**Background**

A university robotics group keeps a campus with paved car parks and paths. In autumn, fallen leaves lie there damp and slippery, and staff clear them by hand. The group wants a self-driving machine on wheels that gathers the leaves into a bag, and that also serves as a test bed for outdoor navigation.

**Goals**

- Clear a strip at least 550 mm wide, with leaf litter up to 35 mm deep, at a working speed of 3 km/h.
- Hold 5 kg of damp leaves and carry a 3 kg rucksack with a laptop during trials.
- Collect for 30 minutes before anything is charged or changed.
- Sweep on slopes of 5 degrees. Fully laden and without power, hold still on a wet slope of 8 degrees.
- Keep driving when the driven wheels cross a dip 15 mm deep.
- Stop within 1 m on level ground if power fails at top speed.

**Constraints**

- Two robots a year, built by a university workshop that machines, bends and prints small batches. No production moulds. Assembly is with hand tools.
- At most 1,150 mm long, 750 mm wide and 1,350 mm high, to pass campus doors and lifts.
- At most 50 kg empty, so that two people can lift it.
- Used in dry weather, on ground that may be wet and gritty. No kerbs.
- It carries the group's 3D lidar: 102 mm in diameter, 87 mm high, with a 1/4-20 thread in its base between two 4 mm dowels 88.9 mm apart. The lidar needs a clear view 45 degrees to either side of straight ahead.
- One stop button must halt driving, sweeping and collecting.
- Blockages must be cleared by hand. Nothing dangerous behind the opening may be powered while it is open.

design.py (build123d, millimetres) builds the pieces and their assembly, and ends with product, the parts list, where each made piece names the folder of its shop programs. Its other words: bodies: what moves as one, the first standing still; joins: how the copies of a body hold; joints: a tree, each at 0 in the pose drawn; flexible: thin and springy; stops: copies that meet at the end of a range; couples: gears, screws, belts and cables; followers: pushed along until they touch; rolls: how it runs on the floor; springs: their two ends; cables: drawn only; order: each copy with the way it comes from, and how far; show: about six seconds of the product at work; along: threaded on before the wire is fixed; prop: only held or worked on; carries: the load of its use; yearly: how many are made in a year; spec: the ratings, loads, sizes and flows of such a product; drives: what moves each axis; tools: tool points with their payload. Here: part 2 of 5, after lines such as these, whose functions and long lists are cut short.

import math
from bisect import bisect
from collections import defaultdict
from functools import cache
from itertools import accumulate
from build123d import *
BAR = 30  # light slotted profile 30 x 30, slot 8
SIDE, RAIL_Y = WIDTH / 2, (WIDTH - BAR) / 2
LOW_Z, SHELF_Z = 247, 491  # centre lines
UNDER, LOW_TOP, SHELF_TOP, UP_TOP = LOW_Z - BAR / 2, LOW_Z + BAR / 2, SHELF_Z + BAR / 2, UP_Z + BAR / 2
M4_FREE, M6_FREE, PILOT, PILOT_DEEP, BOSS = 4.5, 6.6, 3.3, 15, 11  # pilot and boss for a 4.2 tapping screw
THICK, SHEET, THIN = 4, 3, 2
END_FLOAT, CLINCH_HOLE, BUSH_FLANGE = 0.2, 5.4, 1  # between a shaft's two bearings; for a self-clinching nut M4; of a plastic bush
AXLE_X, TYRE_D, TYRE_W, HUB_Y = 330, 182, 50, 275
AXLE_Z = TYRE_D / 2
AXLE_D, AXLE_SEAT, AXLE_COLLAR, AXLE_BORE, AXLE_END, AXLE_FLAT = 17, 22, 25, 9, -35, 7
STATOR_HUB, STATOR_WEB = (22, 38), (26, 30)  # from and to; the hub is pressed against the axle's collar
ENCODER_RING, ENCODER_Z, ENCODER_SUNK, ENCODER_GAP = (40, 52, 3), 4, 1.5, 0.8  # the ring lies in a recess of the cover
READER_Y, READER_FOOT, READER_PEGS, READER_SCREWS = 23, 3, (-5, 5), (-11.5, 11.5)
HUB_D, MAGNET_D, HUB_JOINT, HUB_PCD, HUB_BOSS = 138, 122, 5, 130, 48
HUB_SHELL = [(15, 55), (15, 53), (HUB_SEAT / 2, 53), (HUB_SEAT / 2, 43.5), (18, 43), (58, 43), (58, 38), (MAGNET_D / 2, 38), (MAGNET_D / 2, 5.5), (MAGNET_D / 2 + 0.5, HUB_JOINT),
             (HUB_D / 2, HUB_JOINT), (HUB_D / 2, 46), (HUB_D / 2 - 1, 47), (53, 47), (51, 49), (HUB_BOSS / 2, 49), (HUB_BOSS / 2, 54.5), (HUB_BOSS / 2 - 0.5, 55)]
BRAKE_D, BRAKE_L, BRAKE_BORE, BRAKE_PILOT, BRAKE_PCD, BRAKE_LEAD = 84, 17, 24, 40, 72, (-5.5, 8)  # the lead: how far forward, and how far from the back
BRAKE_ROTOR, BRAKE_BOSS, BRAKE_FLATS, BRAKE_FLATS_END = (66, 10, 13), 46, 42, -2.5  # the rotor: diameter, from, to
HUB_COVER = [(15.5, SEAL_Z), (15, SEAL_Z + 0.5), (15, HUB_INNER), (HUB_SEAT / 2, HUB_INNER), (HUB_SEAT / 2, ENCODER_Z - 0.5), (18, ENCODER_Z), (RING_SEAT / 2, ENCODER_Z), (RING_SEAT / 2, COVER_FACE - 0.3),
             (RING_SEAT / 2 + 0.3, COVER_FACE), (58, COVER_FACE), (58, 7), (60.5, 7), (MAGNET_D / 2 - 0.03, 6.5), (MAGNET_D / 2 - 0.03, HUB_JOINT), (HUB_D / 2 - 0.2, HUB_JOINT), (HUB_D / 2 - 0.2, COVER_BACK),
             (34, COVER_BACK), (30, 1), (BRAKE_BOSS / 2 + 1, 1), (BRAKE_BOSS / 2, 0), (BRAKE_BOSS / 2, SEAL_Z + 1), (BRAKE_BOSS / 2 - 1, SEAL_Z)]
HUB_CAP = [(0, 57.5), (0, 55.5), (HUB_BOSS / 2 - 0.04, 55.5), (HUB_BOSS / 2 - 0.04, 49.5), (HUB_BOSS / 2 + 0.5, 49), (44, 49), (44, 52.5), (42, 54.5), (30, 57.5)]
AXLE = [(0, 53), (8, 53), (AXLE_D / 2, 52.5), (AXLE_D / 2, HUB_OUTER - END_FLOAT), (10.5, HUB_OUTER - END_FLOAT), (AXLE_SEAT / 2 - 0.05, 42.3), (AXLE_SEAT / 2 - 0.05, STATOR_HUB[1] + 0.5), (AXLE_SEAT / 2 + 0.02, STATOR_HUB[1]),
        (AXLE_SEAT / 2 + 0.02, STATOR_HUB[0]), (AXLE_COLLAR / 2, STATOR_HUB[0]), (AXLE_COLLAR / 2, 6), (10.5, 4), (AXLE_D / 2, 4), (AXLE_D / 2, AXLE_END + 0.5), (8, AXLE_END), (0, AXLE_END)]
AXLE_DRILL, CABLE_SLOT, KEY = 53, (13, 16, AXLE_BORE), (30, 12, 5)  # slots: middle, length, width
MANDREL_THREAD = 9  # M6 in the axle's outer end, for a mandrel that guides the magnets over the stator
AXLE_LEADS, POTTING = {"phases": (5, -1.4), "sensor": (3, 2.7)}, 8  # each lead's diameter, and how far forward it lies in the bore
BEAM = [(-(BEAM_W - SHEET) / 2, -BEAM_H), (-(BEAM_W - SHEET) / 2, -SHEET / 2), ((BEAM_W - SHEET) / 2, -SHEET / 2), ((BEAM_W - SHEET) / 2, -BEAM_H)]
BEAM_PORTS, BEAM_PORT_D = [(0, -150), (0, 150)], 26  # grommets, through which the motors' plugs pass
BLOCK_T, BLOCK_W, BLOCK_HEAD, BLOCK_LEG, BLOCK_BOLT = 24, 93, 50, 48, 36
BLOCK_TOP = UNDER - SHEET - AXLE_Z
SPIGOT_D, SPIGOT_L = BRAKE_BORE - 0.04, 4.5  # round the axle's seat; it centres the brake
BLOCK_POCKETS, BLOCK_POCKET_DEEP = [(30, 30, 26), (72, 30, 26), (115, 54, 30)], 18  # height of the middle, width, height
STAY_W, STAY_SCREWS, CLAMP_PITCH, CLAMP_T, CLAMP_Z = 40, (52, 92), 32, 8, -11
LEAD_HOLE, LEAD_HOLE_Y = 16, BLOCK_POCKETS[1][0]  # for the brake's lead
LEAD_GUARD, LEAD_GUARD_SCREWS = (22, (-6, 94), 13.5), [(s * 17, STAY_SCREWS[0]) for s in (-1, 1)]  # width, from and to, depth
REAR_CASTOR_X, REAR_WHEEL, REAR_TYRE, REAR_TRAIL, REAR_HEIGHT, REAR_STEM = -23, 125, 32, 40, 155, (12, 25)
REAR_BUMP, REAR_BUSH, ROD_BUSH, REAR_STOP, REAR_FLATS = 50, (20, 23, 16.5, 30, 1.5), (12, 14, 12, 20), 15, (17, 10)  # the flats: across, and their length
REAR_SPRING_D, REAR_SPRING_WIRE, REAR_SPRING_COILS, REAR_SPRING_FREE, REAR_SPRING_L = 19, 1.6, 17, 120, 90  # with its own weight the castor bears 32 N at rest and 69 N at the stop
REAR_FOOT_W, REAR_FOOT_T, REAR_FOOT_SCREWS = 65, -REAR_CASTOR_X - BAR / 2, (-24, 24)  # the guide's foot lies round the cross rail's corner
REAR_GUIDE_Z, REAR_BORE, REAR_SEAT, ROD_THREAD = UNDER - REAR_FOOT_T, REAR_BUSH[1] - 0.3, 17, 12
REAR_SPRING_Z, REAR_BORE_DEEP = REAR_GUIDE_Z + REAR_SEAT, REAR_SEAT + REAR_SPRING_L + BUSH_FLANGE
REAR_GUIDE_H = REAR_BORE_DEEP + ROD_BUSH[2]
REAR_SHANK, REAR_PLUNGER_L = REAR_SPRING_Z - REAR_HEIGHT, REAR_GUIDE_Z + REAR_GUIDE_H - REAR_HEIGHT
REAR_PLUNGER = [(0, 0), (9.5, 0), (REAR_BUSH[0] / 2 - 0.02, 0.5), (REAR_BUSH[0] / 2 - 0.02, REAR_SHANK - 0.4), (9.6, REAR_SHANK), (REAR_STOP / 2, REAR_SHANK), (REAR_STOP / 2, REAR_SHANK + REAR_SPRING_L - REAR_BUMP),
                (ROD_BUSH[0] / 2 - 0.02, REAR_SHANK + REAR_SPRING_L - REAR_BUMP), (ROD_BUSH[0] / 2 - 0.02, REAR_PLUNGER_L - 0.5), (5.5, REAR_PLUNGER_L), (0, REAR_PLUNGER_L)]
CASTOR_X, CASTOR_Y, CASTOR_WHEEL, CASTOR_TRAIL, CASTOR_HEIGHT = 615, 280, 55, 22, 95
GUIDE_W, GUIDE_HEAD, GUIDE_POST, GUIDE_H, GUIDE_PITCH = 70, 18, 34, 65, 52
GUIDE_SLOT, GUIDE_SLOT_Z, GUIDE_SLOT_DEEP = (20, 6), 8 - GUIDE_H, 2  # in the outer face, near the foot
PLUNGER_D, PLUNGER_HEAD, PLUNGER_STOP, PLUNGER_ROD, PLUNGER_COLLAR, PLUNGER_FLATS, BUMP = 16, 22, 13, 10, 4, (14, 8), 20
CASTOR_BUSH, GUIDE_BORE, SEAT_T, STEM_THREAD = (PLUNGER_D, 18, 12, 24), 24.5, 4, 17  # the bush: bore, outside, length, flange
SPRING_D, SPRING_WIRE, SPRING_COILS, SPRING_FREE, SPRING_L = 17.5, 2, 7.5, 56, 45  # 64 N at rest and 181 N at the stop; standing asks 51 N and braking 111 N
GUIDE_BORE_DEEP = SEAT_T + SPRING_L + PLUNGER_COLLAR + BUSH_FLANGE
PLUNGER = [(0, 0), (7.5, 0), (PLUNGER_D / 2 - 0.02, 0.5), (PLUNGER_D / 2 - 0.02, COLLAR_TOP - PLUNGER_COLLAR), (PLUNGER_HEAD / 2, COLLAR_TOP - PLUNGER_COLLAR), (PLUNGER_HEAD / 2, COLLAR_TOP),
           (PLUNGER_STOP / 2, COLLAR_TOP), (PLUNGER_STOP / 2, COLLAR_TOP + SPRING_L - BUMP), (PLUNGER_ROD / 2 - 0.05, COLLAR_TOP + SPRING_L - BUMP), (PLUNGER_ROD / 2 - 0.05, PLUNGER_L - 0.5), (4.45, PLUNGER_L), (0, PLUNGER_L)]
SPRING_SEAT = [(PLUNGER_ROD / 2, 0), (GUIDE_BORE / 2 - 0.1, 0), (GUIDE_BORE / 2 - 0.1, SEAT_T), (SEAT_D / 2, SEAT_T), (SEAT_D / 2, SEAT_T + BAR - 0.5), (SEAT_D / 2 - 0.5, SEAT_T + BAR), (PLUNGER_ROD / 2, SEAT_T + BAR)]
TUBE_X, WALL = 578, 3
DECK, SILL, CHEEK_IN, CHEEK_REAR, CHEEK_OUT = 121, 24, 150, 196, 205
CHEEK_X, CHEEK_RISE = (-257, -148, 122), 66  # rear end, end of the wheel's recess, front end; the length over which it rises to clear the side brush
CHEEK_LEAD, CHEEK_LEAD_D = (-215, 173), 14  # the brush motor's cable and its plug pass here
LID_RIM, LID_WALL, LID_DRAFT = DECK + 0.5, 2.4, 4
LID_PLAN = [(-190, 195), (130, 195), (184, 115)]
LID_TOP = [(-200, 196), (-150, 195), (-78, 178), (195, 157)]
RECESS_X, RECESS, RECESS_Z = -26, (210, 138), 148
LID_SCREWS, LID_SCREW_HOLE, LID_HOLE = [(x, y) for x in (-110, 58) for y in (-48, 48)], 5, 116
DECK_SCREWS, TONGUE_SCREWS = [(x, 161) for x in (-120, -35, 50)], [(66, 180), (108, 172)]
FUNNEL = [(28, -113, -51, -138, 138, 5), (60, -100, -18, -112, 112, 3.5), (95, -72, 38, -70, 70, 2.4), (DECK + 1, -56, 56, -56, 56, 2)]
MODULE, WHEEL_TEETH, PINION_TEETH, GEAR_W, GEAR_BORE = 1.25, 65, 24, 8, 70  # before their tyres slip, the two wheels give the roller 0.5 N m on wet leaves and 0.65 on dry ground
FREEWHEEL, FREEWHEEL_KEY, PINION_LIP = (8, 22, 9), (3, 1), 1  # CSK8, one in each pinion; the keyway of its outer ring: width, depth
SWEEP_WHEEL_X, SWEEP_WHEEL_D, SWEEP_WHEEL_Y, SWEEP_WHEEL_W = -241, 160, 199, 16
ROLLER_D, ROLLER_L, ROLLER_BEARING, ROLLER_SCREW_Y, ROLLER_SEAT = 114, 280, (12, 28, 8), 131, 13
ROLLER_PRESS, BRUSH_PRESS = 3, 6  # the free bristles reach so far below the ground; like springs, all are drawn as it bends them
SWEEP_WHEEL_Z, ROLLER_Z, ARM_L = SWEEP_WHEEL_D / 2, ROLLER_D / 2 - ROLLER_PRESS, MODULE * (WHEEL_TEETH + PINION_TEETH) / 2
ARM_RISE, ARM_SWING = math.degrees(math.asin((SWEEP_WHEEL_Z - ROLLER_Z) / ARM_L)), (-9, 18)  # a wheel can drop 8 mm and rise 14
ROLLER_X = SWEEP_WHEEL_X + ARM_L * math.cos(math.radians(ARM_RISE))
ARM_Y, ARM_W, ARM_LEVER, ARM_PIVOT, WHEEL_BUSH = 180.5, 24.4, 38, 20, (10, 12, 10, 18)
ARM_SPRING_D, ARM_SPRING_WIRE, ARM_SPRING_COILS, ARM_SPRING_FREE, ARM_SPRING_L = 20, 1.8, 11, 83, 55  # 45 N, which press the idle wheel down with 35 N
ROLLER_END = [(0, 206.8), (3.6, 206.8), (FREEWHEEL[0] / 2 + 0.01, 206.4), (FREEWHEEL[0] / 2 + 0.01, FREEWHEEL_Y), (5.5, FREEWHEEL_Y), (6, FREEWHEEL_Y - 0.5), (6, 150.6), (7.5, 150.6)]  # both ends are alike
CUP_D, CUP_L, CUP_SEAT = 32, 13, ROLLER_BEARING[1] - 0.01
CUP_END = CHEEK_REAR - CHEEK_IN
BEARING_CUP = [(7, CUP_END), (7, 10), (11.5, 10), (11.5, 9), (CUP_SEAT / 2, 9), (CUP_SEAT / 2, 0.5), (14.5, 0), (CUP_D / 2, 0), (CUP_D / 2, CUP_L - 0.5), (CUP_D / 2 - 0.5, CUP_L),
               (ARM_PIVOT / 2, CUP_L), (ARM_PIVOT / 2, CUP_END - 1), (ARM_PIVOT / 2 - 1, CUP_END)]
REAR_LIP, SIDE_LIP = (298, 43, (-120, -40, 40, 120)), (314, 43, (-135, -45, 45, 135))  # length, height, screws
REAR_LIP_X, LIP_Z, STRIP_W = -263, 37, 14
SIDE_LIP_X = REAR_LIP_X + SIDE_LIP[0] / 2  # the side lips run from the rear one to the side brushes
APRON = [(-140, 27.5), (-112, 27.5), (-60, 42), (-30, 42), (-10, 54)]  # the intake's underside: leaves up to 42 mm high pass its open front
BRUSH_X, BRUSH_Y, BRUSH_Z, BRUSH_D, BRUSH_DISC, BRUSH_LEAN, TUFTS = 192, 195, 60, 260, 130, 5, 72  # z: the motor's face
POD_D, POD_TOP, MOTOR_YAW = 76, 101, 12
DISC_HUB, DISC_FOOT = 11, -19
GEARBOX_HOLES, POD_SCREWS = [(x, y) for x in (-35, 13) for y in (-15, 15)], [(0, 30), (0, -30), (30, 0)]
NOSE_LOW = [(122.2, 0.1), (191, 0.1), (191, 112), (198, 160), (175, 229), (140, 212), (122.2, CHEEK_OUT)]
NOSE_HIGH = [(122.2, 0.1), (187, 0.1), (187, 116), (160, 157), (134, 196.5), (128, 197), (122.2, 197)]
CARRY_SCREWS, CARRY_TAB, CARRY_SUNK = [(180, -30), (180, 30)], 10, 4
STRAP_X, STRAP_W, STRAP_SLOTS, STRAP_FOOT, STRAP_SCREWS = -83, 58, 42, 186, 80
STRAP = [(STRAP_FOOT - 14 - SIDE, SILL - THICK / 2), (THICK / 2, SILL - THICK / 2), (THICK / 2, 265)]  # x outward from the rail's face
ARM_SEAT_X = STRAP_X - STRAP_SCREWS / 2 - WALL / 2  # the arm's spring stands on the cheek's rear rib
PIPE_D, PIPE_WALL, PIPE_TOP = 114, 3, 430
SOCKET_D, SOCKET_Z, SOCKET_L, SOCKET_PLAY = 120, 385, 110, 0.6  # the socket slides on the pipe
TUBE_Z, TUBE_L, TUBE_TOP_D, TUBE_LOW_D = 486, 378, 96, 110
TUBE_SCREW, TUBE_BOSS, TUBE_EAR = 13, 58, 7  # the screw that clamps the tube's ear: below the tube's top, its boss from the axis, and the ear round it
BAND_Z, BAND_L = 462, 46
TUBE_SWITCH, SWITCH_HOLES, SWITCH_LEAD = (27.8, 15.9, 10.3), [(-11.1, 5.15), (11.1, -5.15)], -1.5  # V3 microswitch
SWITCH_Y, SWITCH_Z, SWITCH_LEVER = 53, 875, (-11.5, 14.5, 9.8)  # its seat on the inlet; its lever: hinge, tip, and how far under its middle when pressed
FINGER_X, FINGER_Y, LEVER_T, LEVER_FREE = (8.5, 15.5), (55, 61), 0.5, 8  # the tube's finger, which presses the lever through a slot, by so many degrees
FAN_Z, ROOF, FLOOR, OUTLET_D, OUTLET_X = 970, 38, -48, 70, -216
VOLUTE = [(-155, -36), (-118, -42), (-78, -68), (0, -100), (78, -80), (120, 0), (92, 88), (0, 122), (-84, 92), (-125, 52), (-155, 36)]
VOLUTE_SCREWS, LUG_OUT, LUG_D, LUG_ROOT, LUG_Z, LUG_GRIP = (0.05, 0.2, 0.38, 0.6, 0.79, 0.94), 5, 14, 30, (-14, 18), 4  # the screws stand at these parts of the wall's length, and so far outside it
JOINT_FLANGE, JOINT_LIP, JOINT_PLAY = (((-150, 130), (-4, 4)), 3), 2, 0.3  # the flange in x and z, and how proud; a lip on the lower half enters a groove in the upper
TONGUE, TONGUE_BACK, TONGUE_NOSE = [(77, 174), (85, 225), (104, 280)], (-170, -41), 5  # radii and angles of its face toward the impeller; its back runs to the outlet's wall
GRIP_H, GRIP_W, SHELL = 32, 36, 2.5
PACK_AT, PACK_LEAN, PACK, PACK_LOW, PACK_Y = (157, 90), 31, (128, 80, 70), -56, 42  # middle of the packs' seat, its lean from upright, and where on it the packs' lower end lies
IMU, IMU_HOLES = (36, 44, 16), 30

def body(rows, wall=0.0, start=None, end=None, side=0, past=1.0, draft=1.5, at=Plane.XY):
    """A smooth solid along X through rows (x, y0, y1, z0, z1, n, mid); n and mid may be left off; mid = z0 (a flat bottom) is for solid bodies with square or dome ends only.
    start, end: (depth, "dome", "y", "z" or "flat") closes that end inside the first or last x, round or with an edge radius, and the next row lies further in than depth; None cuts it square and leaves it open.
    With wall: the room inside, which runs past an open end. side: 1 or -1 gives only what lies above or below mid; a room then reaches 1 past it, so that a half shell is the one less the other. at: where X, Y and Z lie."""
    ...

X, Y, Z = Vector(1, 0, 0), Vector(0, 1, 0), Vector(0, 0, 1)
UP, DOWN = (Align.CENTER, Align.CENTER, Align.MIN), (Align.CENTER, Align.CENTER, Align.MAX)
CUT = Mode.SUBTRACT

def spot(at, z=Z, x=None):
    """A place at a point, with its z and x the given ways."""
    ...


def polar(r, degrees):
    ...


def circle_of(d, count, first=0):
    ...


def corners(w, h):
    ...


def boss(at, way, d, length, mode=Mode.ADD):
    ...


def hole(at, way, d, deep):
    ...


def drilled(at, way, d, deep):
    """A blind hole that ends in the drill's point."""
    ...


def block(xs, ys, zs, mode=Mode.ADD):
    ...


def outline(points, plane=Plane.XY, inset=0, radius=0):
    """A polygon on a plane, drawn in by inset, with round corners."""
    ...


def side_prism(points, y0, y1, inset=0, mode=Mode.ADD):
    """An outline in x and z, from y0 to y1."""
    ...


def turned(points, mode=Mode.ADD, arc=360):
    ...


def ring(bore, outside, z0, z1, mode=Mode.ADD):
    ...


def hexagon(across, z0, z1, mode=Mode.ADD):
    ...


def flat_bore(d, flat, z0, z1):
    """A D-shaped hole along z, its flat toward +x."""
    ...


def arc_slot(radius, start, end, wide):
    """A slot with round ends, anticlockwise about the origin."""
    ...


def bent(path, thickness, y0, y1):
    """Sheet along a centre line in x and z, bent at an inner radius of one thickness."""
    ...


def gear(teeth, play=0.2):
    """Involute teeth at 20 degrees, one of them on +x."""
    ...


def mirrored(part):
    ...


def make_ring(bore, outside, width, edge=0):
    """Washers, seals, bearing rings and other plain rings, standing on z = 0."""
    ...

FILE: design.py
# ================================================================ drive
def make_drive_beam():
    with BuildPart() as beam:
        bent(BEAM, SHEET, -SIDE, SIDE)
        for points, d in ((corners(2 * BLOCK_BOLT, 2 * RAIL_Y), M6_FREE), (BEAM_PORTS, BEAM_PORT_D), ([(0, s * IMU_HOLES / 2) for s in (-1, 1)], M4_FREE)):
            for x, y in points:
                hole((x, y, 0), -Z, d, SHEET)
    return beam.part


def block_outline():
    """Seen along the axle, which lies at the origin. The foot stops half a millimetre short of the axle's flat."""
    half = [(BLOCK_LEG / 2, 0.5 - AXLE_FLAT), (BLOCK_LEG / 2, BLOCK_TOP - BLOCK_HEAD), (BLOCK_W / 2, BLOCK_TOP - BLOCK_HEAD), (BLOCK_W / 2, BLOCK_TOP - 3.5), (BLOCK_W / 2 - 3.5, BLOCK_TOP)]
    with BuildSketch() as shape:
        add(outline(half + [(-x, y) for x, y in half[::-1]]))
        fillet([v for v in shape.vertices() if abs(v.X) < BLOCK_W / 2 - 5 and v.Y > 0], 6.5)
        Circle(AXLE_D / 2 + 0.02, mode=CUT)
        Rectangle(AXLE_D + 0.04, 10, align=(Align.CENTER, Align.MAX), mode=CUT)
    return shape.sketch


def make_drive_block():
    with BuildPart() as part:
        turned([(0, 0), (SPIGOT_D / 2, 0), (SPIGOT_D / 2, SPIGOT_L - 0.5), (SPIGOT_D / 2 - 0.5, SPIGOT_L), (0, SPIGOT_L)])
        extrude(block_outline(), amount=SPIGOT_L, dir=Z, mode=Mode.INTERSECT)
        extrude(block_outline(), amount=BLOCK_T, dir=-Z)
        with BuildSketch(Plane.XY.offset(-BLOCK_T)):
            for y, wide, high in BLOCK_POCKETS:
                with Locations((0, y)):
                    RectangleRounded(wide, high, 7)
        extrude(amount=BLOCK_POCKET_DEEP, mode=CUT)
        for y in STAY_SCREWS:
            hole((0, y, 0), -Z, 6, 12)
            drilled((0, y, 0), -Z, 5, 16)
        hole((0, LEAD_HOLE_Y, 0), -Z, LEAD_HOLE, BLOCK_T)
        for x, y in LEAD_GUARD_SCREWS:
            hole((x, y, -BLOCK_T), Z, 4, 9)
            drilled((x, y, -BLOCK_T), Z, 3.3, 12)
        for s in (-1, 1):
            hole((s * BLOCK_BOLT, BLOCK_TOP, -BAR / 2), -Y, M6_FREE, BLOCK_HEAD)
            hole((s * CLAMP_PITCH / 2, 0.5 - AXLE_FLAT, CLAMP_Z), Y, 6, 15)
            drilled((s * CLAMP_PITCH / 2, 0.5 - AXLE_FLAT, CLAMP_Z), Y, 5, 19)
    return part.part


def make_axle_clamp():
    with BuildPart() as clamp:
        with BuildSketch():
            RectangleRounded(BLOCK_LEG + 4, -2 * CLAMP_Z, 2)
            with GridLocations(CLAMP_PITCH, 0, 2, 1):
                Circle(M6_FREE / 2, mode=CUT)
        extrude(amount=CLAMP_T)
    return clamp.part


def brake_screws():
    return circle_of(BRAKE_PCD, 3, 30)


def make_block_stay():
    """Ties the block to the rail's outer slot, and takes the brake's torque on its round foot; the block's spigot centres the brake. Its origin is on the axle."""
    with BuildPart() as stay:
        with BuildSketch():
            RectangleRounded(STAY_W, LOW_TOP - 2 - AXLE_Z, 2, align=(Align.CENTER, Align.MIN))
            Circle(BRAKE_D / 2 + 1)
            for points, d in (([(0, 0)], BRAKE_PILOT + 0.2), (brake_screws(), M4_FREE), ([(0, LEAD_HOLE_Y)], LEAD_HOLE), ([(0, y) for y in (*STAY_SCREWS, LOW_Z - AXLE_Z)], M6_FREE)):
                with Locations(*points):
                    Circle(d / 2, mode=CUT)
        extrude(amount=SHEET)
    return stay.part


def make_brake_body():
    """Coil, springs, armature and end plate; its back lies on z = 0. Without current the springs clamp the rotor."""
    rotor, low, high = BRAKE_ROTOR
    bore = BRAKE_BOSS / 2 + 1
    with BuildPart() as brake:
        turned([(BRAKE_BORE / 2, -2.2), (BRAKE_BORE / 2 + 0.3, -2.5), (BRAKE_PILOT / 2 - 0.5, -2.5), (BRAKE_PILOT / 2, -2), (BRAKE_PILOT / 2, 0), (BRAKE_D / 2, 0), (BRAKE_D / 2, BRAKE_L - 0.5), (BRAKE_D / 2 - 0.5, BRAKE_L),
                (bore + 1, BRAKE_L), (bore, BRAKE_L - 1), (bore, 2), (BRAKE_BORE / 2, 2)])
        ring(BRAKE_BOSS, rotor + 1, low - 0.15, high + 0.15, CUT)
        for x, y in brake_screws():
            hole((x, y, 0), Z, 4, 8)
    return brake.part


def make_brake_rotor():
    """The friction disc; it floats on four flats of the hub's cover."""
    rotor, low, high = BRAKE_ROTOR
    with BuildPart() as disc:
        with BuildSketch(Plane.XY.offset(low)):
            Circle(rotor / 2)
            with BuildSketch(mode=CUT):
                Circle(BRAKE_BOSS / 2 + 0.2)
                Rectangle(BRAKE_FLATS + 0.1, BRAKE_FLATS + 0.1, mode=Mode.INTERSECT)
        extrude(amount=high - low)
    return disc.part


def make_lead_guard():
    """A channel on the block's inner face, which keeps the leads off the sweeper's wheel."""
    wide, span, deep = LEAD_GUARD
    with BuildPart() as guard:
        block((-wide / 2, wide / 2), span, (-deep, 0))
        chamfer(guard.edges().filter_by(Axis.Y).group_by(Axis.Z)[0], THIN)
        block((-BLOCK_LEG / 2, BLOCK_LEG / 2), (STAY_SCREWS[0] - 12, STAY_SCREWS[0] + 12), (-SHEET, 0))
        block((THIN - wide / 2, wide / 2 - THIN), span, (THIN - deep, 0), CUT)
        for x, y in LEAD_GUARD_SCREWS:
            hole((x, y, 0), -Z, M4_FREE, SHEET)
    return guard.part


def make_axle():
    with BuildPart() as axle:
        turned(AXLE)
        drilled((0, 0, AXLE_END), Z, AXLE_BORE, AXLE_DRILL)
        hole((0, 0, AXLE[0][1]), -Z, 6, MANDREL_THREAD)
        drilled((0, 0, AXLE[0][1]), -Z, 5, MANDREL_THREAD + 3)
        block((-10, 10), (-AXLE_FLAT, -10), (AXLE_END, SIDE - HUB_Y), CUT)
        for (z, length, wide), floor in ((CABLE_SLOT, -AXLE_SEAT), (KEY, AXLE_SEAT / 2 - 3)):
            with BuildSketch(Plane.XZ.offset(floor)):
                with Locations((0, z)):
                    SlotOverall(length, wide, rotation=90)
            extrude(amount=2 * AXLE_SEAT, mode=CUT)
    return axle.part


def make_potting():
    """Silicone that shuts the axle's mouth round both leads."""
    with BuildPart() as plug:
        Cylinder(AXLE_BORE / 2 - 0.02, POTTING, align=UP)
        for d, x in AXLE_LEADS.values():
            hole((x, 0, 0), Z, d, POTTING)
    return plug.part


def make_key():
    with BuildPart() as key:
        with BuildSketch():
            SlotOverall(*KEY[1:])
        extrude(amount=KEY[2])
    return key.part


def make_hub_stator():
    """27 wound teeth on a web and a keyed hub. The web has holes for the encoder's reader."""
    (low, high), (face, back), bore = STATOR_HUB, STATOR_WEB, AXLE_SEAT / 2
    with BuildPart() as stator:
        turned([(bore, low + 0.5), (bore + 0.5, low), (18, low), (18, face), (34, face), (34, 11), (55, 11), (55, 37), (34, 37), (34, back), (18, back), (18, high), (bore, high)])
        with Locations((0, 0, 24)):
            with PolarLocations(45.5, 27):
                Box(13, 7.5, 32)  # coils
            with PolarLocations(54, 27, 180 / 27):
                Box(4, 2, 26, mode=CUT)
        block((-KEY[2] / 2, KEY[2] / 2), (0, -bore - 2.3), STATOR_HUB, CUT)
        for x in READER_PEGS + READER_SCREWS:
            hole((x, READER_Y, face), Z, 3, back - face)
    return stator.part


def make_hub_magnets():
    with BuildPart() as rotor:
        ring(116, MAGNET_D - 0.06, 10, 38)
        chamfer(rotor.edges().filter_by(GeomType.CIRCLE), 0.5)
        with Locations((0, 0, 24)):
            with PolarLocations(57, 30):
                Box(2.8, 10.6, 26)
    return rotor.part


def make_encoder_reader():
    """Two pegs locate its foot on the stator's web."""
    web, across = STATOR_WEB[0], (READER_Y - 4, READER_Y + 4)
    with BuildPart() as reader:
        block((-8, 8), across, (ENCODER_Z + ENCODER_RING[2] + ENCODER_GAP, web))
        block((-15, 15), across, (web - READER_FOOT, web))
        for x in READER_PEGS:
            boss((x, READER_Y, web), Z, 2.95, 2.5)
        for x in READER_SCREWS:
            hole((x, READER_Y, web), -Z, 3.4, READER_FOOT)
    return reader.part


def make_hub_shell():
    with BuildPart() as shell:
        turned(HUB_SHELL)
        for x, y in circle_of(HUB_PCD, 6):
            hole((x, y, HUB_JOINT), Z, 4, 10)
            drilled((x, y, HUB_JOINT), Z, 3.3, 13)
    return shell.part


def make_hub_cover():
    with BuildPart() as cover:
        turned(HUB_COVER)
        with Locations((0, 0, BRAKE_FLATS_END)):
            with PolarLocations(BRAKE_FLATS / 2 + 5, 4):  # flats for the brake's rotor
                Box(10, BRAKE_BOSS, BRAKE_L, align=DOWN, mode=CUT)
        for x, y in circle_of(HUB_PCD, 6):
            hole((x, y, HUB_JOINT), -Z, M4_FREE, 4)
    return cover.part


def make_hub_cap():
    with BuildPart() as cap:
        turned(HUB_CAP)
    return cap.part


def make_tyre():
    with BuildPart() as tyre:
        with BuildSketch(Plane.XZ) as shape:
            add(outline([(HUB_D / 2, 2), (AXLE_Z, 2), (AXLE_Z, 2 + TYRE_W), (56, 2 + TYRE_W), (54, 50), (54, 47), (HUB_D / 2, 47)]))
            fillet(shape.vertices().group_by(Axis.X)[-1], 13)
            with Locations(*[(AXLE_Z, 2 + TYRE_W / 2 + z) for z in (-8, 0, 8)]):
                Rectangle(4, 2, mode=CUT)
        revolve(axis=Axis.Z)
        for z, turn in ((8, 0), (TYRE_W - 4, 4.5)):  # shoulder tread
            with Locations((0, 0, z)):
                with PolarLocations(AXLE_Z, 40, turn):
                    Box(9, 3, 16, mode=CUT)
    return tyre.part


# ================================================================ castors
def make_rear_guide():
    """A square column for the plunger's two bushes, on a foot that lies against the cross rail's rear face and under it."""
    rail, top = -REAR_CASTOR_X, REAR_FOOT_T + BAR
    with BuildPart() as guide:
        Box(BAR, BAR, REAR_GUIDE_H, align=UP)
        side_prism([(BAR / 2, 0), (rail + BAR - 2, 0), (rail + BAR - 2, REAR_FOOT_T), (rail, REAR_FOOT_T), (rail, top), (BAR / 2, top)], -REAR_FOOT_W / 2, REAR_FOOT_W / 2)
        seat = REAR_BUSH[1] / 2
        turned([(0, 0), (seat + 0.5, 0), (seat, 0.5), (seat, REAR_SEAT), (REAR_BORE / 2, REAR_SEAT), (REAR_BORE / 2, REAR_BORE_DEEP), (0, REAR_BORE_DEEP)], CUT)
        hole((0, 0, 0), Z, ROD_BUSH[1], REAR_GUIDE_H)
        for y in REAR_FOOT_SCREWS:
            hole((rail, y, REAR_FOOT_T + BAR / 2), -X, M6_FREE, REAR_FOOT_T)
            hole((rail + BAR / 2, y, 0), Z, M6_FREE, REAR_FOOT_T)
    return guide.part


def spanner_flats(across, length):
    """At a plunger's foot, to hold it while the castor's stem is tightened."""
    for s in (-1, 1):
        block((-across, across), (s * across / 2, s * across), (0, length), CUT)


def make_rear_plunger():
    """Its shank and its rod run in bushes 105 mm apart. The spring stands on the shank; a washer on the rod is the lower stop."""
    d, length = REAR_STEM
    with BuildPart() as plunger:
        turned(REAR_PLUNGER)
        spanner_flats(*REAR_FLATS)
        hole((0, 0, 0), Z, d, length + 3)
        drilled((0, 0, 0), Z, 10.2, length + 9)
        hole((0, 0, REAR_PLUNGER_L), -Z, 6, ROD_THREAD)
        drilled((0, 0, REAR_PLUNGER_L), -Z, 5, ROD_THREAD + 3)
    return plunger.part


def make_rear_spring():
    return make_ring(REAR_SPRING_D - 2 * REAR_SPRING_WIRE, REAR_SPRING_D, REAR_SPRING_L)


def make_rear_castor_head():
    d, length = REAR_STEM
    with BuildPart() as head:
        turned([(0, length), (d / 2 - 1, length), (d / 2, length - 1), (d / 2, -5), (22, -5), (25, -9), (6, -9), (6, -17.2), (8.5, -17.2), (8.5, -19), (0, -19)])  # stem, upper race and king pin
        hexagon(19, -5, 0)
    return head.part


def castor_fork(head, top, crown, inside, sheet, trail, axle_z, axle):
    """A pressed fork that trails toward -x, with its axle bolt."""
    turned([(6.1, top), (0.46 * head, top), (head / 2, top - crown + sheet), (head / 2, top - crown), (6.1, top - crown)])
    reach = math.sqrt(head ** 2 - inside ** 2) / 2
    for s in (-1, 1):
        ys = sorted((s * inside / 2, s * (inside / 2 + sheet)))
        side_prism([(reach, top - crown + sheet), (reach, top - crown - 8), (axle - trail, axle_z - 0.8 * axle), (-trail - 1.1 * axle, axle_z - 0.6 * axle), (-reach - 8, top - crown - 8), (-reach, top - crown + sheet)], *ys)
        boss((-trail, s * (inside / 2 + sheet), axle_z), Y * s, 1.7 * axle, 0.6 * axle)
    boss((-trail, -inside / 2, axle_z), Y, axle, inside)


def make_rear_castor_fork():
    with BuildPart() as fork:
        castor_fork(54, -9.2, 7.8, 36, 2.5, REAR_TRAIL, REAR_WHEEL / 2 - REAR_HEIGHT, 8)
    return fork.part


def make_castor_wheel(d, wide, hub, axle):
    """The wheel's centre, on the z axis."""
    with BuildPart() as wheel:
        half = [(axle / 2 + 0.1, hub / 2 - 0.2), (axle + 1, hub / 2 - 0.2), (axle + 3, 0.3 * wide), (0.31 * d, 0.3 * wide), (0.34 * d, 0.47 * wide), (0.37 * d, 0.47 * wide)]
        turned(half + [(r, -z) for r, z in half[::-1]])
    return wheel.part


def make_castor_tyre(d, wide):
    with BuildPart() as tyre:
        ring(0.74 * d, d, -wide / 2, wide / 2)
        fillet(tyre.edges().filter_by(GeomType.CIRCLE).sort_by(SortBy.RADIUS)[-2:], 0.22 * wide)
    return tyre.part


def make_front_castor_head():
    with BuildPart() as head:
        turned([(0, 15), (4, 15), (5, 14), (5, -5), (17, -5), (19, -9), (6, -9), (6, -17.2), (8.5, -17.2), (8.5, -19), (0, -19)])  # stem M10
        hexagon(17, -5, 0)
    return head.part


def make_front_castor_fork():
    with BuildPart() as fork:
        castor_fork(44, -9.2, 7.8, 24, 2, CASTOR_TRAIL, CASTOR_WHEEL / 2 - CASTOR_HEIGHT, 6)
        side_prism([(-17, -12), (-52, -15), (-56, -20), (-72, -22), (-72, -25), (-54, -24), (-50, -26), (-17, -24)], -14, 14)  # brake pedal, released
        block((-16, -52), (-12, 12), (-18, -30), CUT)
    return fork.part


def guide_slot():
    with BuildSketch(Plane.XZ.offset(BAR / 2)) as slot:
        with Locations((0, GUIDE_SLOT_Z)):
            SlotOverall(*GUIDE_SLOT)
    return slot.sketch


def make_castor_guide():
    with BuildPart() as guide:
        Box(GUIDE_W, BAR, GUIDE_HEAD, align=DOWN)
        Box(GUIDE_POST, BAR, GUIDE_H, align=DOWN)
        hole((0, 0, 0), -Z, CASTOR_BUSH[1], GUIDE_H)
        turned([(0, 0), (GUIDE_BORE / 2 + 0.5, 0), (GUIDE_BORE / 2, -0.5), (GUIDE_BORE / 2, -GUIDE_BORE_DEEP), (0, -GUIDE_BORE_DEEP)], CUT)
        for s in (-1, 1):
            hole((s * GUIDE_PITCH / 2, 0, 0), -Z, M6_FREE, GUIDE_HEAD)
        extrude(guide_slot(), amount=-GUIDE_SLOT_DEEP, mode=CUT)
    return guide.part


def make_plunger():
    """Its stem runs in the guide's bush and its rod in the spring's seat, 72 mm higher."""
    with BuildPart() as plunger:
        turned(PLUNGER)
        spanner_flats(*PLUNGER_FLATS)
        hole((0, 0, 0), Z, 10, STEM_THREAD)
        drilled((0, 0, 0), Z, 8.5, STEM_THREAD + 5)
    return plunger.part


def make_spring_seat():
    """It stands in the outrigger, and is the plunger's upper bush."""
    with BuildPart() as seat:
        turned(SPRING_SEAT)
    return seat.part


def make_castor_spring():
    return make_ring(SPRING_D - 2 * SPRING_WIRE, SPRING_D, SPRING_L)


# ================================================================ sweeper
def pod_place(s):
    """The face of the left (1) or the right (-1) brush motor."""
    return Pos(BRUSH_X, s * BRUSH_Y, BRUSH_Z) * Rot(0, BRUSH_LEAN, 0) * Rot(0, 0, s * MOTOR_YAW)


def lid_form(inset):
    """The lid as a solid, or with an inset the room under it. It starts below the rim."""
    with BuildPart() as form:
        plan = LID_PLAN + [(x, -y) for x, y in LID_PLAN[::-1]]
        extrude(outline(plan, Plane.XY.offset(LID_RIM - 4), inset), amount=100, taper=LID_DRAFT)
        side_prism([(x, z - inset) for x, z in LID_TOP] + [(LID_TOP[-1][0], 0), (LID_TOP[0][0], 0)], -SIDE, SIDE, mode=Mode.INTERSECT)
        fillet([e for e in form.edges() if e.center().Z > LID_RIM], 7 - inset)
        with BuildPart(mode=CUT) as recess:
            with BuildSketch(Plane.XY.offset(RECESS_Z - inset)):
                with Locations((RECESS_X, 0)):
                    RectangleRounded(RECESS[0] + 1.6 * inset, RECESS[1] + 1.6 * inset, 20 + 0.8 * inset)
            extrude(amount=60, taper=-12)
            fillet(recess.edges().group_by(Axis.Z)[0], 4 + inset)
        fillet([e for e in form.edges(Select.LAST) if e.center().Z > RECESS_Z + 8 and e.bounding_box().min.Z > RECESS_Z + 8], 5 - inset)
    return form.part


def make_lid():
    with BuildPart() as lid:
        add(lid_form(0))
        add(lid_form(LID_WALL), mode=CUT)
        split(bisect_by=Plane.XY.offset(LID_RIM))
        hole((0, 0, RECESS_Z + 1), -Z, LID_HOLE, 5)
        for x, y in LID_SCREWS:
            hole((x, y, RECESS_Z + 1), -Z, LID_SCREW_HOLE, 5)
    return lid.part

@cache
def make_left_cheek():
    rear, step, front = CHEEK_X
    roller, play = Vector(ROLLER_X, 0, ROLLER_Z), math.degrees(0.3 / ARM_L)
    with BuildPart() as cheek:
        across = [(CHEEK_IN, 0), (CHEEK_OUT, 0), (CHEEK_OUT, POD_TOP), (CHEEK_REAR + 1, DECK), (CHEEK_IN, DECK)]
        extrude(outline(across, Plane.YZ.offset(step)), amount=front - step)
        block((rear, step), (CHEEK_IN, CHEEK_REAR), (0, DECK))
        extrude(outline(across, Plane.YZ.offset(step + WALL), WALL), amount=front - step, mode=CUT)
        block((rear + WALL, step + WALL), (CHEEK_IN + WALL, CHEEK_REAR - WALL), (0, DECK - WALL), CUT)
        side_prism([(rear, 0), (rear, SILL + 20), (rear + 20, SILL), (front - CHEEK_RISE, SILL), (front, BRUSH_Z + 6), (front, 0)], CHEEK_IN, CHEEK_OUT, mode=CUT)  # it rises over the side brush
        side_prism([(-196, DECK - 1), (-196, 199), (-186, 199), (-133, DECK - 1)], CHEEK_REAR - 0.4, SWEEP_WHEEL_Y - 0.6)  # web and rib over the lid's corner
        side_prism([(-191, 199), (-186, 199), (-133, DECK - 1), (-133, POD_TOP - 2), (-138, POD_TOP - 2), (-138, DECK - 2)], CHEEK_REAR, CHEEK_OUT + 1)
        with BuildSketch(Plane.XZ.offset(-CHEEK_REAR + 0.2)):  # mudguard
            with Locations((SWEEP_WHEEL_X + 6, SWEEP_WHEEL_Z + 7)):  # it leaves room for the wheel to rise
                Circle(SWEEP_WHEEL_Z + 13)
                Circle(SWEEP_WHEEL_Z + 10, mode=CUT)
            add(outline([(-196, SILL), (step + 5, SILL), (step + 5, 200), (-196, 200)]), mode=Mode.INTERSECT)
        extrude(amount=-SWEEP_WHEEL_W - 2)
        boss(roller + Y * CHEEK_IN, Y, CUP_D + 2 * WALL, ARM_Y - ARM_W / 2 - 0.3 - CHEEK_IN)
        for x, y in DECK_SCREWS:
            boss((x, y, DECK), -Z, BOSS, PILOT_DEEP + 2)
            hole((x, y, DECK), -Z, PILOT, PILOT_DEEP)
        for x in (STRAP_X - STRAP_SCREWS / 2, STRAP_X + STRAP_SCREWS / 2):  # two ribs stand on the strap's foot
            block((x - WALL / 2, x + WALL / 2), (CHEEK_IN + 1, CHEEK_OUT - 2), (SILL, POD_TOP + 3))
            boss((x, STRAP_FOOT, SILL), Z, 16, 20)
            hole((x, STRAP_FOOT, SILL), Z, 7, 12)  # for an M6 insert
        boss((ARM_SEAT_X, ARM_Y, ROLLER_Z + ARM_LEVER), -X, ARM_SPRING_D - 5, 5)
        for x in SIDE_LIP[2]:
            boss((SIDE_LIP_X + x, CHEEK_IN, LIP_Z), Y, BOSS, PILOT_DEEP + 2)
            hole((SIDE_LIP_X + x, CHEEK_IN, LIP_Z), Y, PILOT, PILOT_DEEP)
        for x, y in TONGUE_SCREWS:
            hole((x, y, DECK), -Z, M4_FREE, WALL)
        with BuildSketch(Plane.XZ.offset(-CHEEK_REAR)):  # the wheel's axle swings in this slot, and stops at its ends
            with Locations((ROLLER_X, ROLLER_Z)):
                add(arc_slot(ARM_L, 180 - ARM_RISE - ARM_SWING[1] + play, 180 - ARM_RISE - ARM_SWING[0] - play, WHEEL_BUSH[0] + 0.6))
        extrude(amount=WALL, dir=-Y, mode=CUT)
        hole(roller + Y * CHEEK_IN, Y, CUP_D + 0.2, CUP_L)  # the bearing's cup is bonded in
        hole(roller + Y * CHEEK_IN, Y, ARM_PIVOT + 0.2, CUP_END)
        hole((*CHEEK_LEAD, DECK), -Z, CHEEK_LEAD_D, WALL)
    return cheek.part


def make_right_cheek():
    return mirrored(make_left_cheek())


def make_bearing_cup():
    """It gives the 6001 a truer seat than the sintered cheek can; its hollow spigot is the wheel arm's pivot."""
    with BuildPart() as cup:
        turned(BEARING_CUP)
    return cup.part


def make_wheel_arm():
    """It swings about the roller's axis, so that the gears stay in mesh; a spring on its lever presses the wheel to the ground."""
    pivot, axle = (ROLLER_X, ROLLER_Z), (SWEEP_WHEEL_X, SWEEP_WHEEL_Z)
    seat, top = ARM_SEAT_X - ARM_SPRING_L, ROLLER_Z + ARM_LEVER + ARM_SPRING_D / 2 + 1
    with BuildPart() as arm:
        with BuildSketch(Plane.XZ):
            SlotCenterPoint((Vector(pivot) + Vector(axle)) / 2, axle, 18)
            lever = [(seat, ROLLER_Z), (seat, top), (seat - 10, top), (SWEEP_WHEEL_X + 6, SWEEP_WHEEL_Z)]
            add(outline(lever))
            add(outline(lever, inset=11, radius=1), mode=CUT)
            with Locations(pivot):
                Circle(ARM_PIVOT / 2 + 6)
                Circle(ARM_PIVOT / 2 + 0.15, mode=CUT)
            with Locations(axle):
                Circle(4.5, mode=CUT)  # for an M8 insert
        extrude(amount=ARM_W / 2, both=True)
        boss((seat, 0, ROLLER_Z + ARM_LEVER), X, ARM_SPRING_D - 6, 4)
    return arm.part


def make_arm_spring():
    return make_ring(ARM_SPRING_D - 2 * ARM_SPRING_WIRE, ARM_SPRING_D, ARM_SPRING_L)


@cache
def make_left_nose():
    pod = Plane(pod_place(1))
    on_pod = lambda x, y, z=0: pod.from_local_coords((x, y, z))
    with BuildPart() as nose:
        for inset, mode in ((0, Mode.ADD), (WALL, CUT)):
            extrude(outline(NOSE_LOW, Plane.XY.offset(POD_TOP - inset), inset), amount=-50, mode=mode)
            if not inset:
                loft([outline(NOSE_HIGH[:1] + [(191, 0.1), (191, 118), (166, 161), (140, 203), (131, CHEEK_OUT), NOSE_LOW[-1]], Plane.XY.offset(POD_TOP)), outline(NOSE_HIGH, Plane.XY.offset(DECK))], ruled=True)
                with Locations(pod.location):
                    Cylinder(POD_D / 2, POD_TOP - BRUSH_Z + 0.5, align=UP)
        extrude(outline(NOSE_HIGH, Plane.XY.offset(DECK - 2 * WALL), 4), amount=-25, mode=CUT)
        hole(on_pod(0, 0, -1), pod.z_dir, POD_D - 2 * WALL, POD_TOP - BRUSH_Z - 2.5)
        block((115, 130), (CHEEK_IN + WALL, CHEEK_OUT - WALL), (40, POD_TOP - 1), CUT)  # the motor reaches into the cheek
        split(bisect_by=pod)
        block((TONGUE_SCREWS[0][0] - 8, 125), (CHEEK_IN + 3.3, 192), (POD_TOP + 1, DECK - WALL))  # tongue
        for x, y in TONGUE_SCREWS:
            hole((x, y, DECK - WALL), -Z, PILOT, 20)
        for x, y in POD_SCREWS:
            boss(on_pod(x, y), pod.z_dir, BOSS, POD_TOP - BRUSH_Z - 2)
            hole(on_pod(x, y), pod.z_dir, PILOT, PILOT_DEEP + 1)
        block((147, 186), (0.1, 53.3), (DECK - CARRY_TAB - WALL, DECK - 1))  # seat of the carrying handle's tab
        block((150, 200), (0, 50.3), (DECK - CARRY_TAB, DECK), CUT)
        boss((*CARRY_SCREWS[1], DECK - CARRY_TAB), -Z, BOSS, PILOT_DEEP)
        hole((*CARRY_SCREWS[1], DECK - CARRY_TAB), -Z, PILOT, PILOT_DEEP - 2)
        hole(on_pod(0, 0, POD_TOP - BRUSH_Z + 0.5), -pod.z_dir, 12.2, 5)
    return nose.part


def make_right_nose():
    return mirrored(make_left_nose())


def make_pod_cap():
    with BuildPart() as cap:
        turned([(0, -3), (5.5, -3), (6, -2.5), (6, 0), (27, 0), (27, 3), (24, 5.5), (0, 5.5)])
        with BuildSketch(Plane.XY.offset(5.5)):
            SlotOverall(42, 16)
        extrude(amount=4.5, taper=20)
    return cap.part


def make_carrying_handle():
    with BuildPart() as handle:
        with BuildSketch(Plane.XY.offset(DECK)) as loop:
            add(outline([(191.2, -78), (236, -56), (236, 56), (191.2, 78)]))
            fillet(loop.vertices().group_by(Axis.X)[-1], 22)
            add(outline([(197, -56), (222, -44), (222, 44), (197, 56)], radius=6), mode=CUT)
        extrude(amount=-15)
        fillet([e for e in handle.edges() if e.center().X > 192 and e.bounding_box().size.Z < 1], 2.5)
        block((150.3, 194), (-50, 50), (DECK - CARRY_TAB, DECK))
        for x, y in CARRY_SCREWS:
            hole((x, y, DECK), -Z, M4_FREE, CARRY_TAB)
            hole((x, y, DECK), -Z, 8.6, CARRY_SUNK)
    return handle.part


def make_funnel():
    """Intake, roller hood and deck in one; it ties the two cheeks together."""
    upward = Plane((0, 0, 0), x_dir=Z, z_dir=Y)
    sill, half, hood = APRON[0][1], CHEEK_IN - 0.3, ROLLER_D / 2 + 4
    with BuildPart() as funnel:
        add(body(FUNNEL, draft=0, at=upward))
        block((-135, 80), (-169, 169), (DECK, DECK + WALL))
        side_prism(APRON + [(x, z + WALL) for x, z in APRON[::-1]], -half, half)
        block((REAR_LIP_X, ROLLER_X), (-half, half), (sill, sill + WALL))
        block((REAR_LIP_X, REAR_LIP_X + WALL), (-half, half), (sill, LIP_Z + 8))
        with BuildSketch(Plane.XZ):
            with Locations(Pos(ROLLER_X, ROLLER_Z) * Rot(0, 0, -90)):
                Circle(hood + WALL)
            add(outline([(-300, sill), (0, sill), (0, DECK), (-300, DECK)]), mode=Mode.INTERSECT)
        extrude(amount=half, both=True)
        for y in (-136, -60, 57, 133):  # ribs
            side_prism([(REAR_LIP_X + 1, sill), (-82, sill), (-45, DECK + 1), (-134, DECK + 1), (ROLLER_X - 26, DECK - 1), (ROLLER_X - hood - 6, 83), (REAR_LIP_X + 1, 44)], y, y + WALL)
        for y in REAR_LIP[2]:
            boss((REAR_LIP_X, y, LIP_Z), X, BOSS, PILOT_DEEP + 2)
            hole((REAR_LIP_X, y, LIP_Z), X, PILOT, PILOT_DEEP + 2)
        side_prism(APRON + [(APRON[-1][0], 0), (APRON[0][0], 0)], -CHEEK_IN, CHEEK_IN, mode=CUT)
        for s in (-1, 1):  # room for the side lips and their strips
            block((REAR_LIP_X, 0), (s * (half - 2 * THIN), s * CHEEK_IN), (0, LIP_Z + STRIP_W / 2 + 0.3), CUT)
        with Locations(spot((ROLLER_X, 0, ROLLER_Z), Y, -Z)):
            Cylinder(hood, 2 * CHEEK_IN, mode=CUT)
        add(body(FUNNEL, WALL, past=3, draft=0, at=upward), mode=CUT)
        seat = PIPE_D / 2 + 0.3
        turned([(seat, DECK + 1), (seat + WALL, DECK + 1), (seat + WALL, RECESS_Z - 4), (seat + 1, RECESS_Z - 4), (seat, RECESS_Z - 5)])  # socket for 114 mm pipe
        for x, y in LID_SCREWS:
            boss((x, y, DECK + 1), Z, BOSS, RECESS_Z - LID_WALL - DECK - 1)
            hole((x, y, RECESS_Z - LID_WALL), -Z, PILOT, PILOT_DEEP + 1)
        for x, y in DECK_SCREWS:
            for s in (-1, 1):
                hole((x, s * y, DECK), Z, M4_FREE, WALL)
    return funnel.part


def lip_strip(length, high, screws):
    """A lip or its clamp strip; the screws lie on the x axis, near its upper edge."""
    with BuildPart() as strip:
        with BuildSketch():
            with Locations((0, (STRIP_W - high) / 2)):
                RectangleRounded(length, high, 2)
            with Locations(*[(x, 0) for x in screws]):
                Circle(M4_FREE / 2, mode=CUT)
        extrude(amount=THIN)
    return strip.part


def make_rear_lip():
    return lip_strip(*REAR_LIP)


def make_side_lip():
    return lip_strip(*SIDE_LIP)


def make_rear_lip_strip():
    return lip_strip(REAR_LIP[0], STRIP_W, REAR_LIP[2])


def make_side_lip_strip():
    return lip_strip(SIDE_LIP[0], STRIP_W, SIDE_LIP[2])


def make_sweeper_wheel():
    """z runs outward from its inner face. The gear lies inside the rim."""
    rim, bore, foot, web, gear_bore = SWEEP_WHEEL_Z - 4, WHEEL_BUSH[1] / 2, CHEEK_REAR + 0.3 + BUSH_FLANGE - SWEEP_WHEEL_Y, SWEEP_WHEEL_W - 3.5, GEAR_BORE / 2
    with BuildPart() as wheel:
        turned([(bore, foot), (11, foot), (12, web), (gear_bore, web), (gear_bore, 5), (gear_bore + WALL, 5), (gear_bore + WALL, web), (rim - WALL, web), (rim - WALL, 0), (rim, 0), (rim, SWEEP_WHEEL_W),
                (rim - 6, SWEEP_WHEEL_W), (rim - 7, SWEEP_WHEEL_W - 1), (9, SWEEP_WHEEL_W - 1), (9, 9.4), (bore, 9.4)])
        with BuildSketch():
            add(gear(WHEEL_TEETH))
            Circle(gear_bore, mode=CUT)
        extrude(amount=GEAR_W)
        with Locations((0, 0, GEAR_W)):
            with PolarLocations(gear_bore / 2 + 6, 6):
                Box(gear_bore - 9, 2.5, 10)
    return wheel.part


def make_pinion():
    """Its freewheel is bonded in against the lip, and keyed by a rib; z = 0 is the freewheel's inner face."""
    (_, outside, width), (wide, deep) = FREEWHEEL, FREEWHEEL_KEY
    with BuildPart() as pinion:
        extrude(Pos(0, 0, -PINION_LIP) * gear(PINION_TEETH), amount=PINION_LIP + width, dir=Z)
        hole((0, 0, 0), -Z, outside - 3, PINION_LIP)
        hole((0, 0, 0), Z, outside + 0.2, width)
        block((outside / 2 - deep + 0.1, outside / 2 + 0.5), (0.1 - wide / 2, wide / 2 - 0.1), (0, width))
    return pinion.part


def make_roller_shaft():
    """A freewheel is pressed on each end, and clamped against the shoulder."""
    with BuildPart() as shaft:
        turned(ROLLER_END + [(r, -z) for r, z in ROLLER_END[::-1]])
        for s in (-1, 1):
            hole((0, 0, s * ROLLER_END[0][1]), Z * -s, 4, 9)
            drilled((0, 0, s * ROLLER_END[0][1]), Z * -s, 3.3, 12)
            hole((-8, 0, s * ROLLER_SCREW_Y), X, 4, 16)
    return shaft.part


def make_roller_brush():
    """One of two half shells, on the side of +x; each comes off downward when its two screws are out."""
    reach = ROLLER_D / 2 - ROLLER_PRESS - 0.1
    with BuildSketch() as row:  # the ground bends its tip 14 mm back
        with BuildLine():
            ThreePointArc((14, -2), (35, -7), polar(reach, -20))
            ThreePointArc((14, 2), (36, -0.5), polar(reach, -10))
            Line((14, -2), (14, 2))
            Line(polar(reach, -20), polar(reach, -10))
        make_face()
    with BuildPart() as roller:
        ring(15, 30, -ROLLER_L / 2, ROLLER_L / 2)
        split(bisect_by=Plane.YZ.offset(0.2))
        with PolarLocations(0, 3, -60, 180):
            add(extrude(row.sketch, amount=ROLLER_L / 2 - 15, both=True, mode=Mode.PRIVATE))
        for s in (-1, 1):
            hole((0, 0, s * ROLLER_SCREW_Y), X, M4_FREE, ROLLER_SEAT)
            hole((ROLLER_SEAT, 0, s * ROLLER_SCREW_Y), X, 8.6, 5)
    return roller.part


def make_brush_gearbox():
    """Worm gearmotor 58 x 40; it stands on z = 0, its shaft points down and its motor to -x."""
    with BuildPart() as gearbox:
        block((-40, 18), (-20, 20), (0, 33))
        fillet(gearbox.edges().filter_by(Axis.Z), 3)
        boss((-40, 0, 16.5), -X, 31.5, 52)
        boss((-92, 0, 16.5), -X, 12.6, 2.4)
        for y in (-10, 10):
            block((-100, -92), (y - 0.25, y + 0.25), (15.1, 17.9))  # tags
        boss((0, 0, 0), -Z, 13, 1)
        hole((0, 0, -1), Z, 8.1, 34)
        for x, y in GEARBOX_HOLES:
            hole((x, y, 0), Z, 4, 7)
    return gearbox.part


def make_brush_shaft():
    with BuildPart() as shaft:
        boss((0, 0, -15), Z, 8, 48)
        chamfer(shaft.edges().filter_by(GeomType.CIRCLE), 0.4)
        block((3, 5), (-4, 4), (-15, -3), CUT)
        hole((0, 0, -15), Z, 4, 9)
    return shaft.part


def make_motor_plate():
    with BuildPart() as plate:
        with BuildSketch():
            Circle(POD_D / 2)
            with Locations((-24, 0)):
                RectangleRounded(38, 46, 5)
            Circle(7, mode=CUT)
            with Locations(*GEARBOX_HOLES, *POD_SCREWS):
                Circle(M4_FREE / 2, mode=CUT)
        extrude(amount=-THIN)
    return plate.part


def make_brush_disc():
    """Spoked underneath, with a seat for the bristle ring; z = 0 is the motor's face."""
    rim = BRUSH_DISC / 2
    with BuildPart() as disc:
        turned([(0, -3), (DISC_HUB, -3), (DISC_HUB, -8.5), (rim - 3, -8.5), (rim, -10.5), (rim, -14), (rim - 3, -14), (rim - 3, -11.5), (52, -11.5), (52, -21), (49, -21), (49, -11.5), (DISC_HUB, -11.5), (DISC_HUB, DISC_FOOT), (0, DISC_FOOT)])
        with Locations((0, 0, -15)):
            with PolarLocations(30, 12):
                Box(40, 2, 7.5)
        flat_bore(8.2, 3.1, -15, -3)
        hole((0, 0, DISC_FOOT), Z, M4_FREE, 5)
    return disc.part


def make_bristle_ring():
    """As the ground spreads it. By the lean, its free bristles press 6 mm at the front, leave the ground 62 degrees to either side, and clear it by 17 mm at the rear."""
    lean, tip = math.radians(BRUSH_LEAN), BRUSH_D / 2
    floor = tip * math.tan(lean) - BRUSH_Z / math.cos(lean) + 0.1
    with BuildPart() as tuft:
        turned([(56, -15), (66, -14.5), (97, -26), (120, floor + 9), (tip, floor + 1.5), (tip - 1, floor), (tip - 24, floor), (84, -34), (56, -20)], arc=0.8 * 360 / TUFTS)
    with BuildPart() as brush:
        ring(104, BRUSH_DISC - 6, -21, -11.5)
        with PolarLocations(0, TUFTS):  # each tuft is one solid
            add(tuft.part)
    return brush.part


def make_sweeper_strap():
    """x runs outward from the rail's face. The slots set the bristles' pressure, 6 mm either way, and the sprung wheels follow."""
    with BuildPart() as strap:
        bent(STRAP, THICK, -STRAP_W / 2, STRAP_W / 2)
        with BuildSketch(Plane.XY.offset(SILL - THICK)):  # the foot widens under the cheek
            with Locations((STRAP_FOOT - SIDE, 0)):
                RectangleRounded(28, STRAP_SCREWS + 20, 6)
        extrude(amount=THICK)
        with BuildSketch(Plane.YZ):
            with Locations(*[(s * STRAP_SLOTS / 2, LOW_Z - 9) for s in (-1, 1)]):
                SlotOverall(42, M6_FREE, rotation=90)
        extrude(amount=THICK, mode=CUT)
        for s in (-1, 1):
            hole((STRAP_FOOT - SIDE, s * STRAP_SCREWS / 2, SILL), -Z, M6_FREE, THICK)
    return strap.part


# ================================================================ suction tubes
def make_pipe():
    return make_ring(PIPE_D - 2 * PIPE_WALL, PIPE_D, PIPE_TOP - DECK - WALL)


def make_pipe_socket():
    return make_ring(PIPE_D + SOCKET_PLAY, SOCKET_D, SOCKET_L)


def make_suction_tube():
    """It tapers upward, and hangs in the volute by an ear, which one screw clamps. With that out, it slides down the pipe, its finger lets go of the switch, and both lift out to clear a blockage."""
    seat, low, top, spigot = SOCKET_Z + SOCKET_L - TUBE_Z, TUBE_LOW_D / 2, TUBE_TOP_D / 2, (PIPE_D + SOCKET_PLAY) / 2 - 0.15
    (inner, outer), tip, knee, screw = FINGER_Y, SWITCH_Z - SWITCH_LEVER[2] - TUBE_Z, TUBE_L - 21, TUBE_L - TUBE_SCREW
    with BuildPart() as tube:
        turned([(low - 1, 0), (spigot - 1, 0), (spigot, 1), (spigot, seat), (SOCKET_D / 2, seat), (SOCKET_D / 2, seat + 13), (low, seat + 17), (top, TUBE_L - 25), (top, TUBE_L - 1), (top - 1, TUBE_L),
                (top - SHELL, TUBE_L), (top - SHELL, TUBE_L - 25), (low - SHELL, seat + 17)])
        finger = [(top - SHELL, knee), (inner, knee), (inner, tip - 1), (inner + 1, tip), (outer - 1, tip), (outer, tip - 1), (outer, knee - 6), (top - SHELL + 0.5, knee - 26)]
        extrude(outline(finger, Plane.YZ.offset(FINGER_X[0])), amount=FINGER_X[1] - FINGER_X[0], dir=X)
        ear = [(top - 1, knee), (TUBE_BOSS, knee), (TUBE_BOSS, screw + TUBE_EAR), (outer, screw + TUBE_EAR), (outer, knee - 6), (top - 1, knee - 24)]
        extrude(outline(ear, Plane.YZ.offset(-TUBE_EAR)), amount=TUBE_EAR + FINGER_X[0], dir=X)
        hole((0, TUBE_BOSS, screw), Y, M4_FREE, outer - TUBE_BOSS)
    return tube.part


def make_tube_switch():
    """z = 0 is its seat, and its lever lies toward +y."""
    (long, high, thick), (root, _, pressed) = TUBE_SWITCH, SWITCH_LEVER
    with BuildPart() as switch:
        Box(long, high, thick, align=UP)
        fillet(switch.edges().filter_by(Axis.Z), 1)
        block((root - 1.5, root + 1.5), (0, pressed - LEVER_T), (1.5, thick - 1.5))  # hinge
        boss((6.3, 0, thick / 2), Y, 3, pressed - LEVER_T)  # plunger
        for x, y in SWITCH_HOLES:
            hole((x, y, 0), Z, 3.1, thick)
    return switch.part


def make_tube_switch_lever():
    """As the tube's finger holds it pressed."""
    middle, (root, tip, pressed) = TUBE_SWITCH[2] / 2, SWITCH_LEVER
    with BuildPart() as lever:
        block((root, tip), (pressed - LEVER_T, pressed), (middle - 2.2, middle + 2.2))
    return lever.part


def make_joint_band():
    with BuildPart() as band:
        r = SOCKET_D / 2 + 0.1  # room for the cement
        turned([(r, 0), (r + 1, 0), (r + 1, 22), (r + 2, 24), (r + 2, 30), (r + 1, 32), (r + 1, BAND_L), (r, BAND_L)])
    return band.part


# ================================================================ vacuum head
PACK_PLANE = Plane((PACK_AT[0], 0, PACK_AT[1]), x_dir=(math.sin(math.radians(PACK_LEAN)), 0, math.cos(math.radians(PACK_LEAN))), z_dir=(math.cos(math.radians(PACK_LEAN)), 0, -math.sin(math.radians(PACK_LEAN))))
INSERT_PLANE = Plane((84, 0, 183), x_dir=(math.cos(math.radians(29)), 0, -math.sin(math.radians(29))), z_dir=Y)
SWITCH_PLANE = Plane((0, SWITCH_Y, SWITCH_Z - FAN_Z), x_dir=X, z_dir=Y)


def scroll_wall(inset):
    """The wall's line, anticlockwise from the outlet, drawn in by inset."""
    points = [Vector(x, y) for x, y in VOLUTE]
    ways = [X, *((b - a).normalized() for a, b in zip(points, points[2:])), -X]
    return Edge.make_spline([p + Z.cross(w) * inset for p, w in zip(points, ways)], tangents=[X, -X], scale=False)


def scroll(inset, z):
    """The volute's plan at a height."""
    wall = scroll_wall(inset)
    with BuildSketch(Plane.XY.offset(z)) as plan:
        with BuildLine():
            add(wall)
            Line(wall @ 1, wall @ 0)
        make_face()
    return plan.sketch


def volute_lugs():
    """The places of the screws that join the halves, each with its x pointing away from the wall."""
    wall = scroll_wall(0)
    return [spot(wall @ part, Z, (wall % part).cross(Z)) * Pos(LUG_OUT, 0) for part in VOLUTE_SCREWS]


def tongue_wall():
    """A V-shaped wall from floor to roof. Both legs end in the scroll's wall, so the room behind it is shut."""
    with BuildSketch(Plane.XY.offset(FLOOR)) as plan:
        with BuildLine():
            face = ThreePointArc(*(polar(r, turn) for r, turn in TONGUE))
            Polyline(face @ 1, ((face @ 1).X, -SIDE), (TONGUE_BACK[0], -SIDE), TONGUE_BACK, face @ 0)
        make_face()
        fillet(plan.vertices().sort_by(Axis.Y)[-1], TONGUE_NOSE)
        offset(amount=-WALL, mode=CUT)
    with BuildPart() as tongue:
        extrude(plan.sketch, amount=ROOF - FLOOR, dir=Z)
    return tongue.part


def joint_lip(play):
    """The lip on the lower half's rim, or with play its groove."""
    (rear, front), _ = JOINT_FLANGE[0]
    with BuildPart() as lip:
        for s, mode in ((-1, Mode.ADD), (1, CUT)):
            extrude(scroll(s * (JOINT_LIP / 2 + play), 0), amount=JOINT_LIP + play, dir=Z, mode=mode)
        block((rear + WALL - play, front), (-SIDE, SIDE), (0, ROOF), Mode.INTERSECT)
    return lip.part


def volute_form(inset):
    """The scroll and its outlet as a solid, or with an inset the room inside."""
    throat = VOLUTE[0][0]
    with BuildPart() as form:
        loft([scroll(15 + 0.4 * inset, FLOOR + inset), scroll(inset, FLOOR + 20 + 0.4 * inset), scroll(inset, ROOF - 6 - 0.4 * inset), scroll(6 + 0.4 * inset, ROOF - inset)], ruled=True)
        if inset:  # the scroll's end wall, and a ramp from its floor up to the outlet
            side_prism([(throat - 1, FLOOR), (throat + 40, FLOOR), (throat + inset, -35), (throat + inset, ROOF), (throat - 1, ROOF)], -SIDE, SIDE, mode=CUT)
        add(body([(OUTLET_X + 20 - inset, -36 + inset, 36 - inset, -36 + inset, 36 - inset, 2, 1), (throat - 12, -35 + inset, 35 - inset, -38 + inset, 36 - inset, 2.2, 1),
                  (throat + 12, -34.5 + inset, 34.5 - inset, -39 + inset, 36 - inset, 2.4, 1)], draft=0))
    return form.part
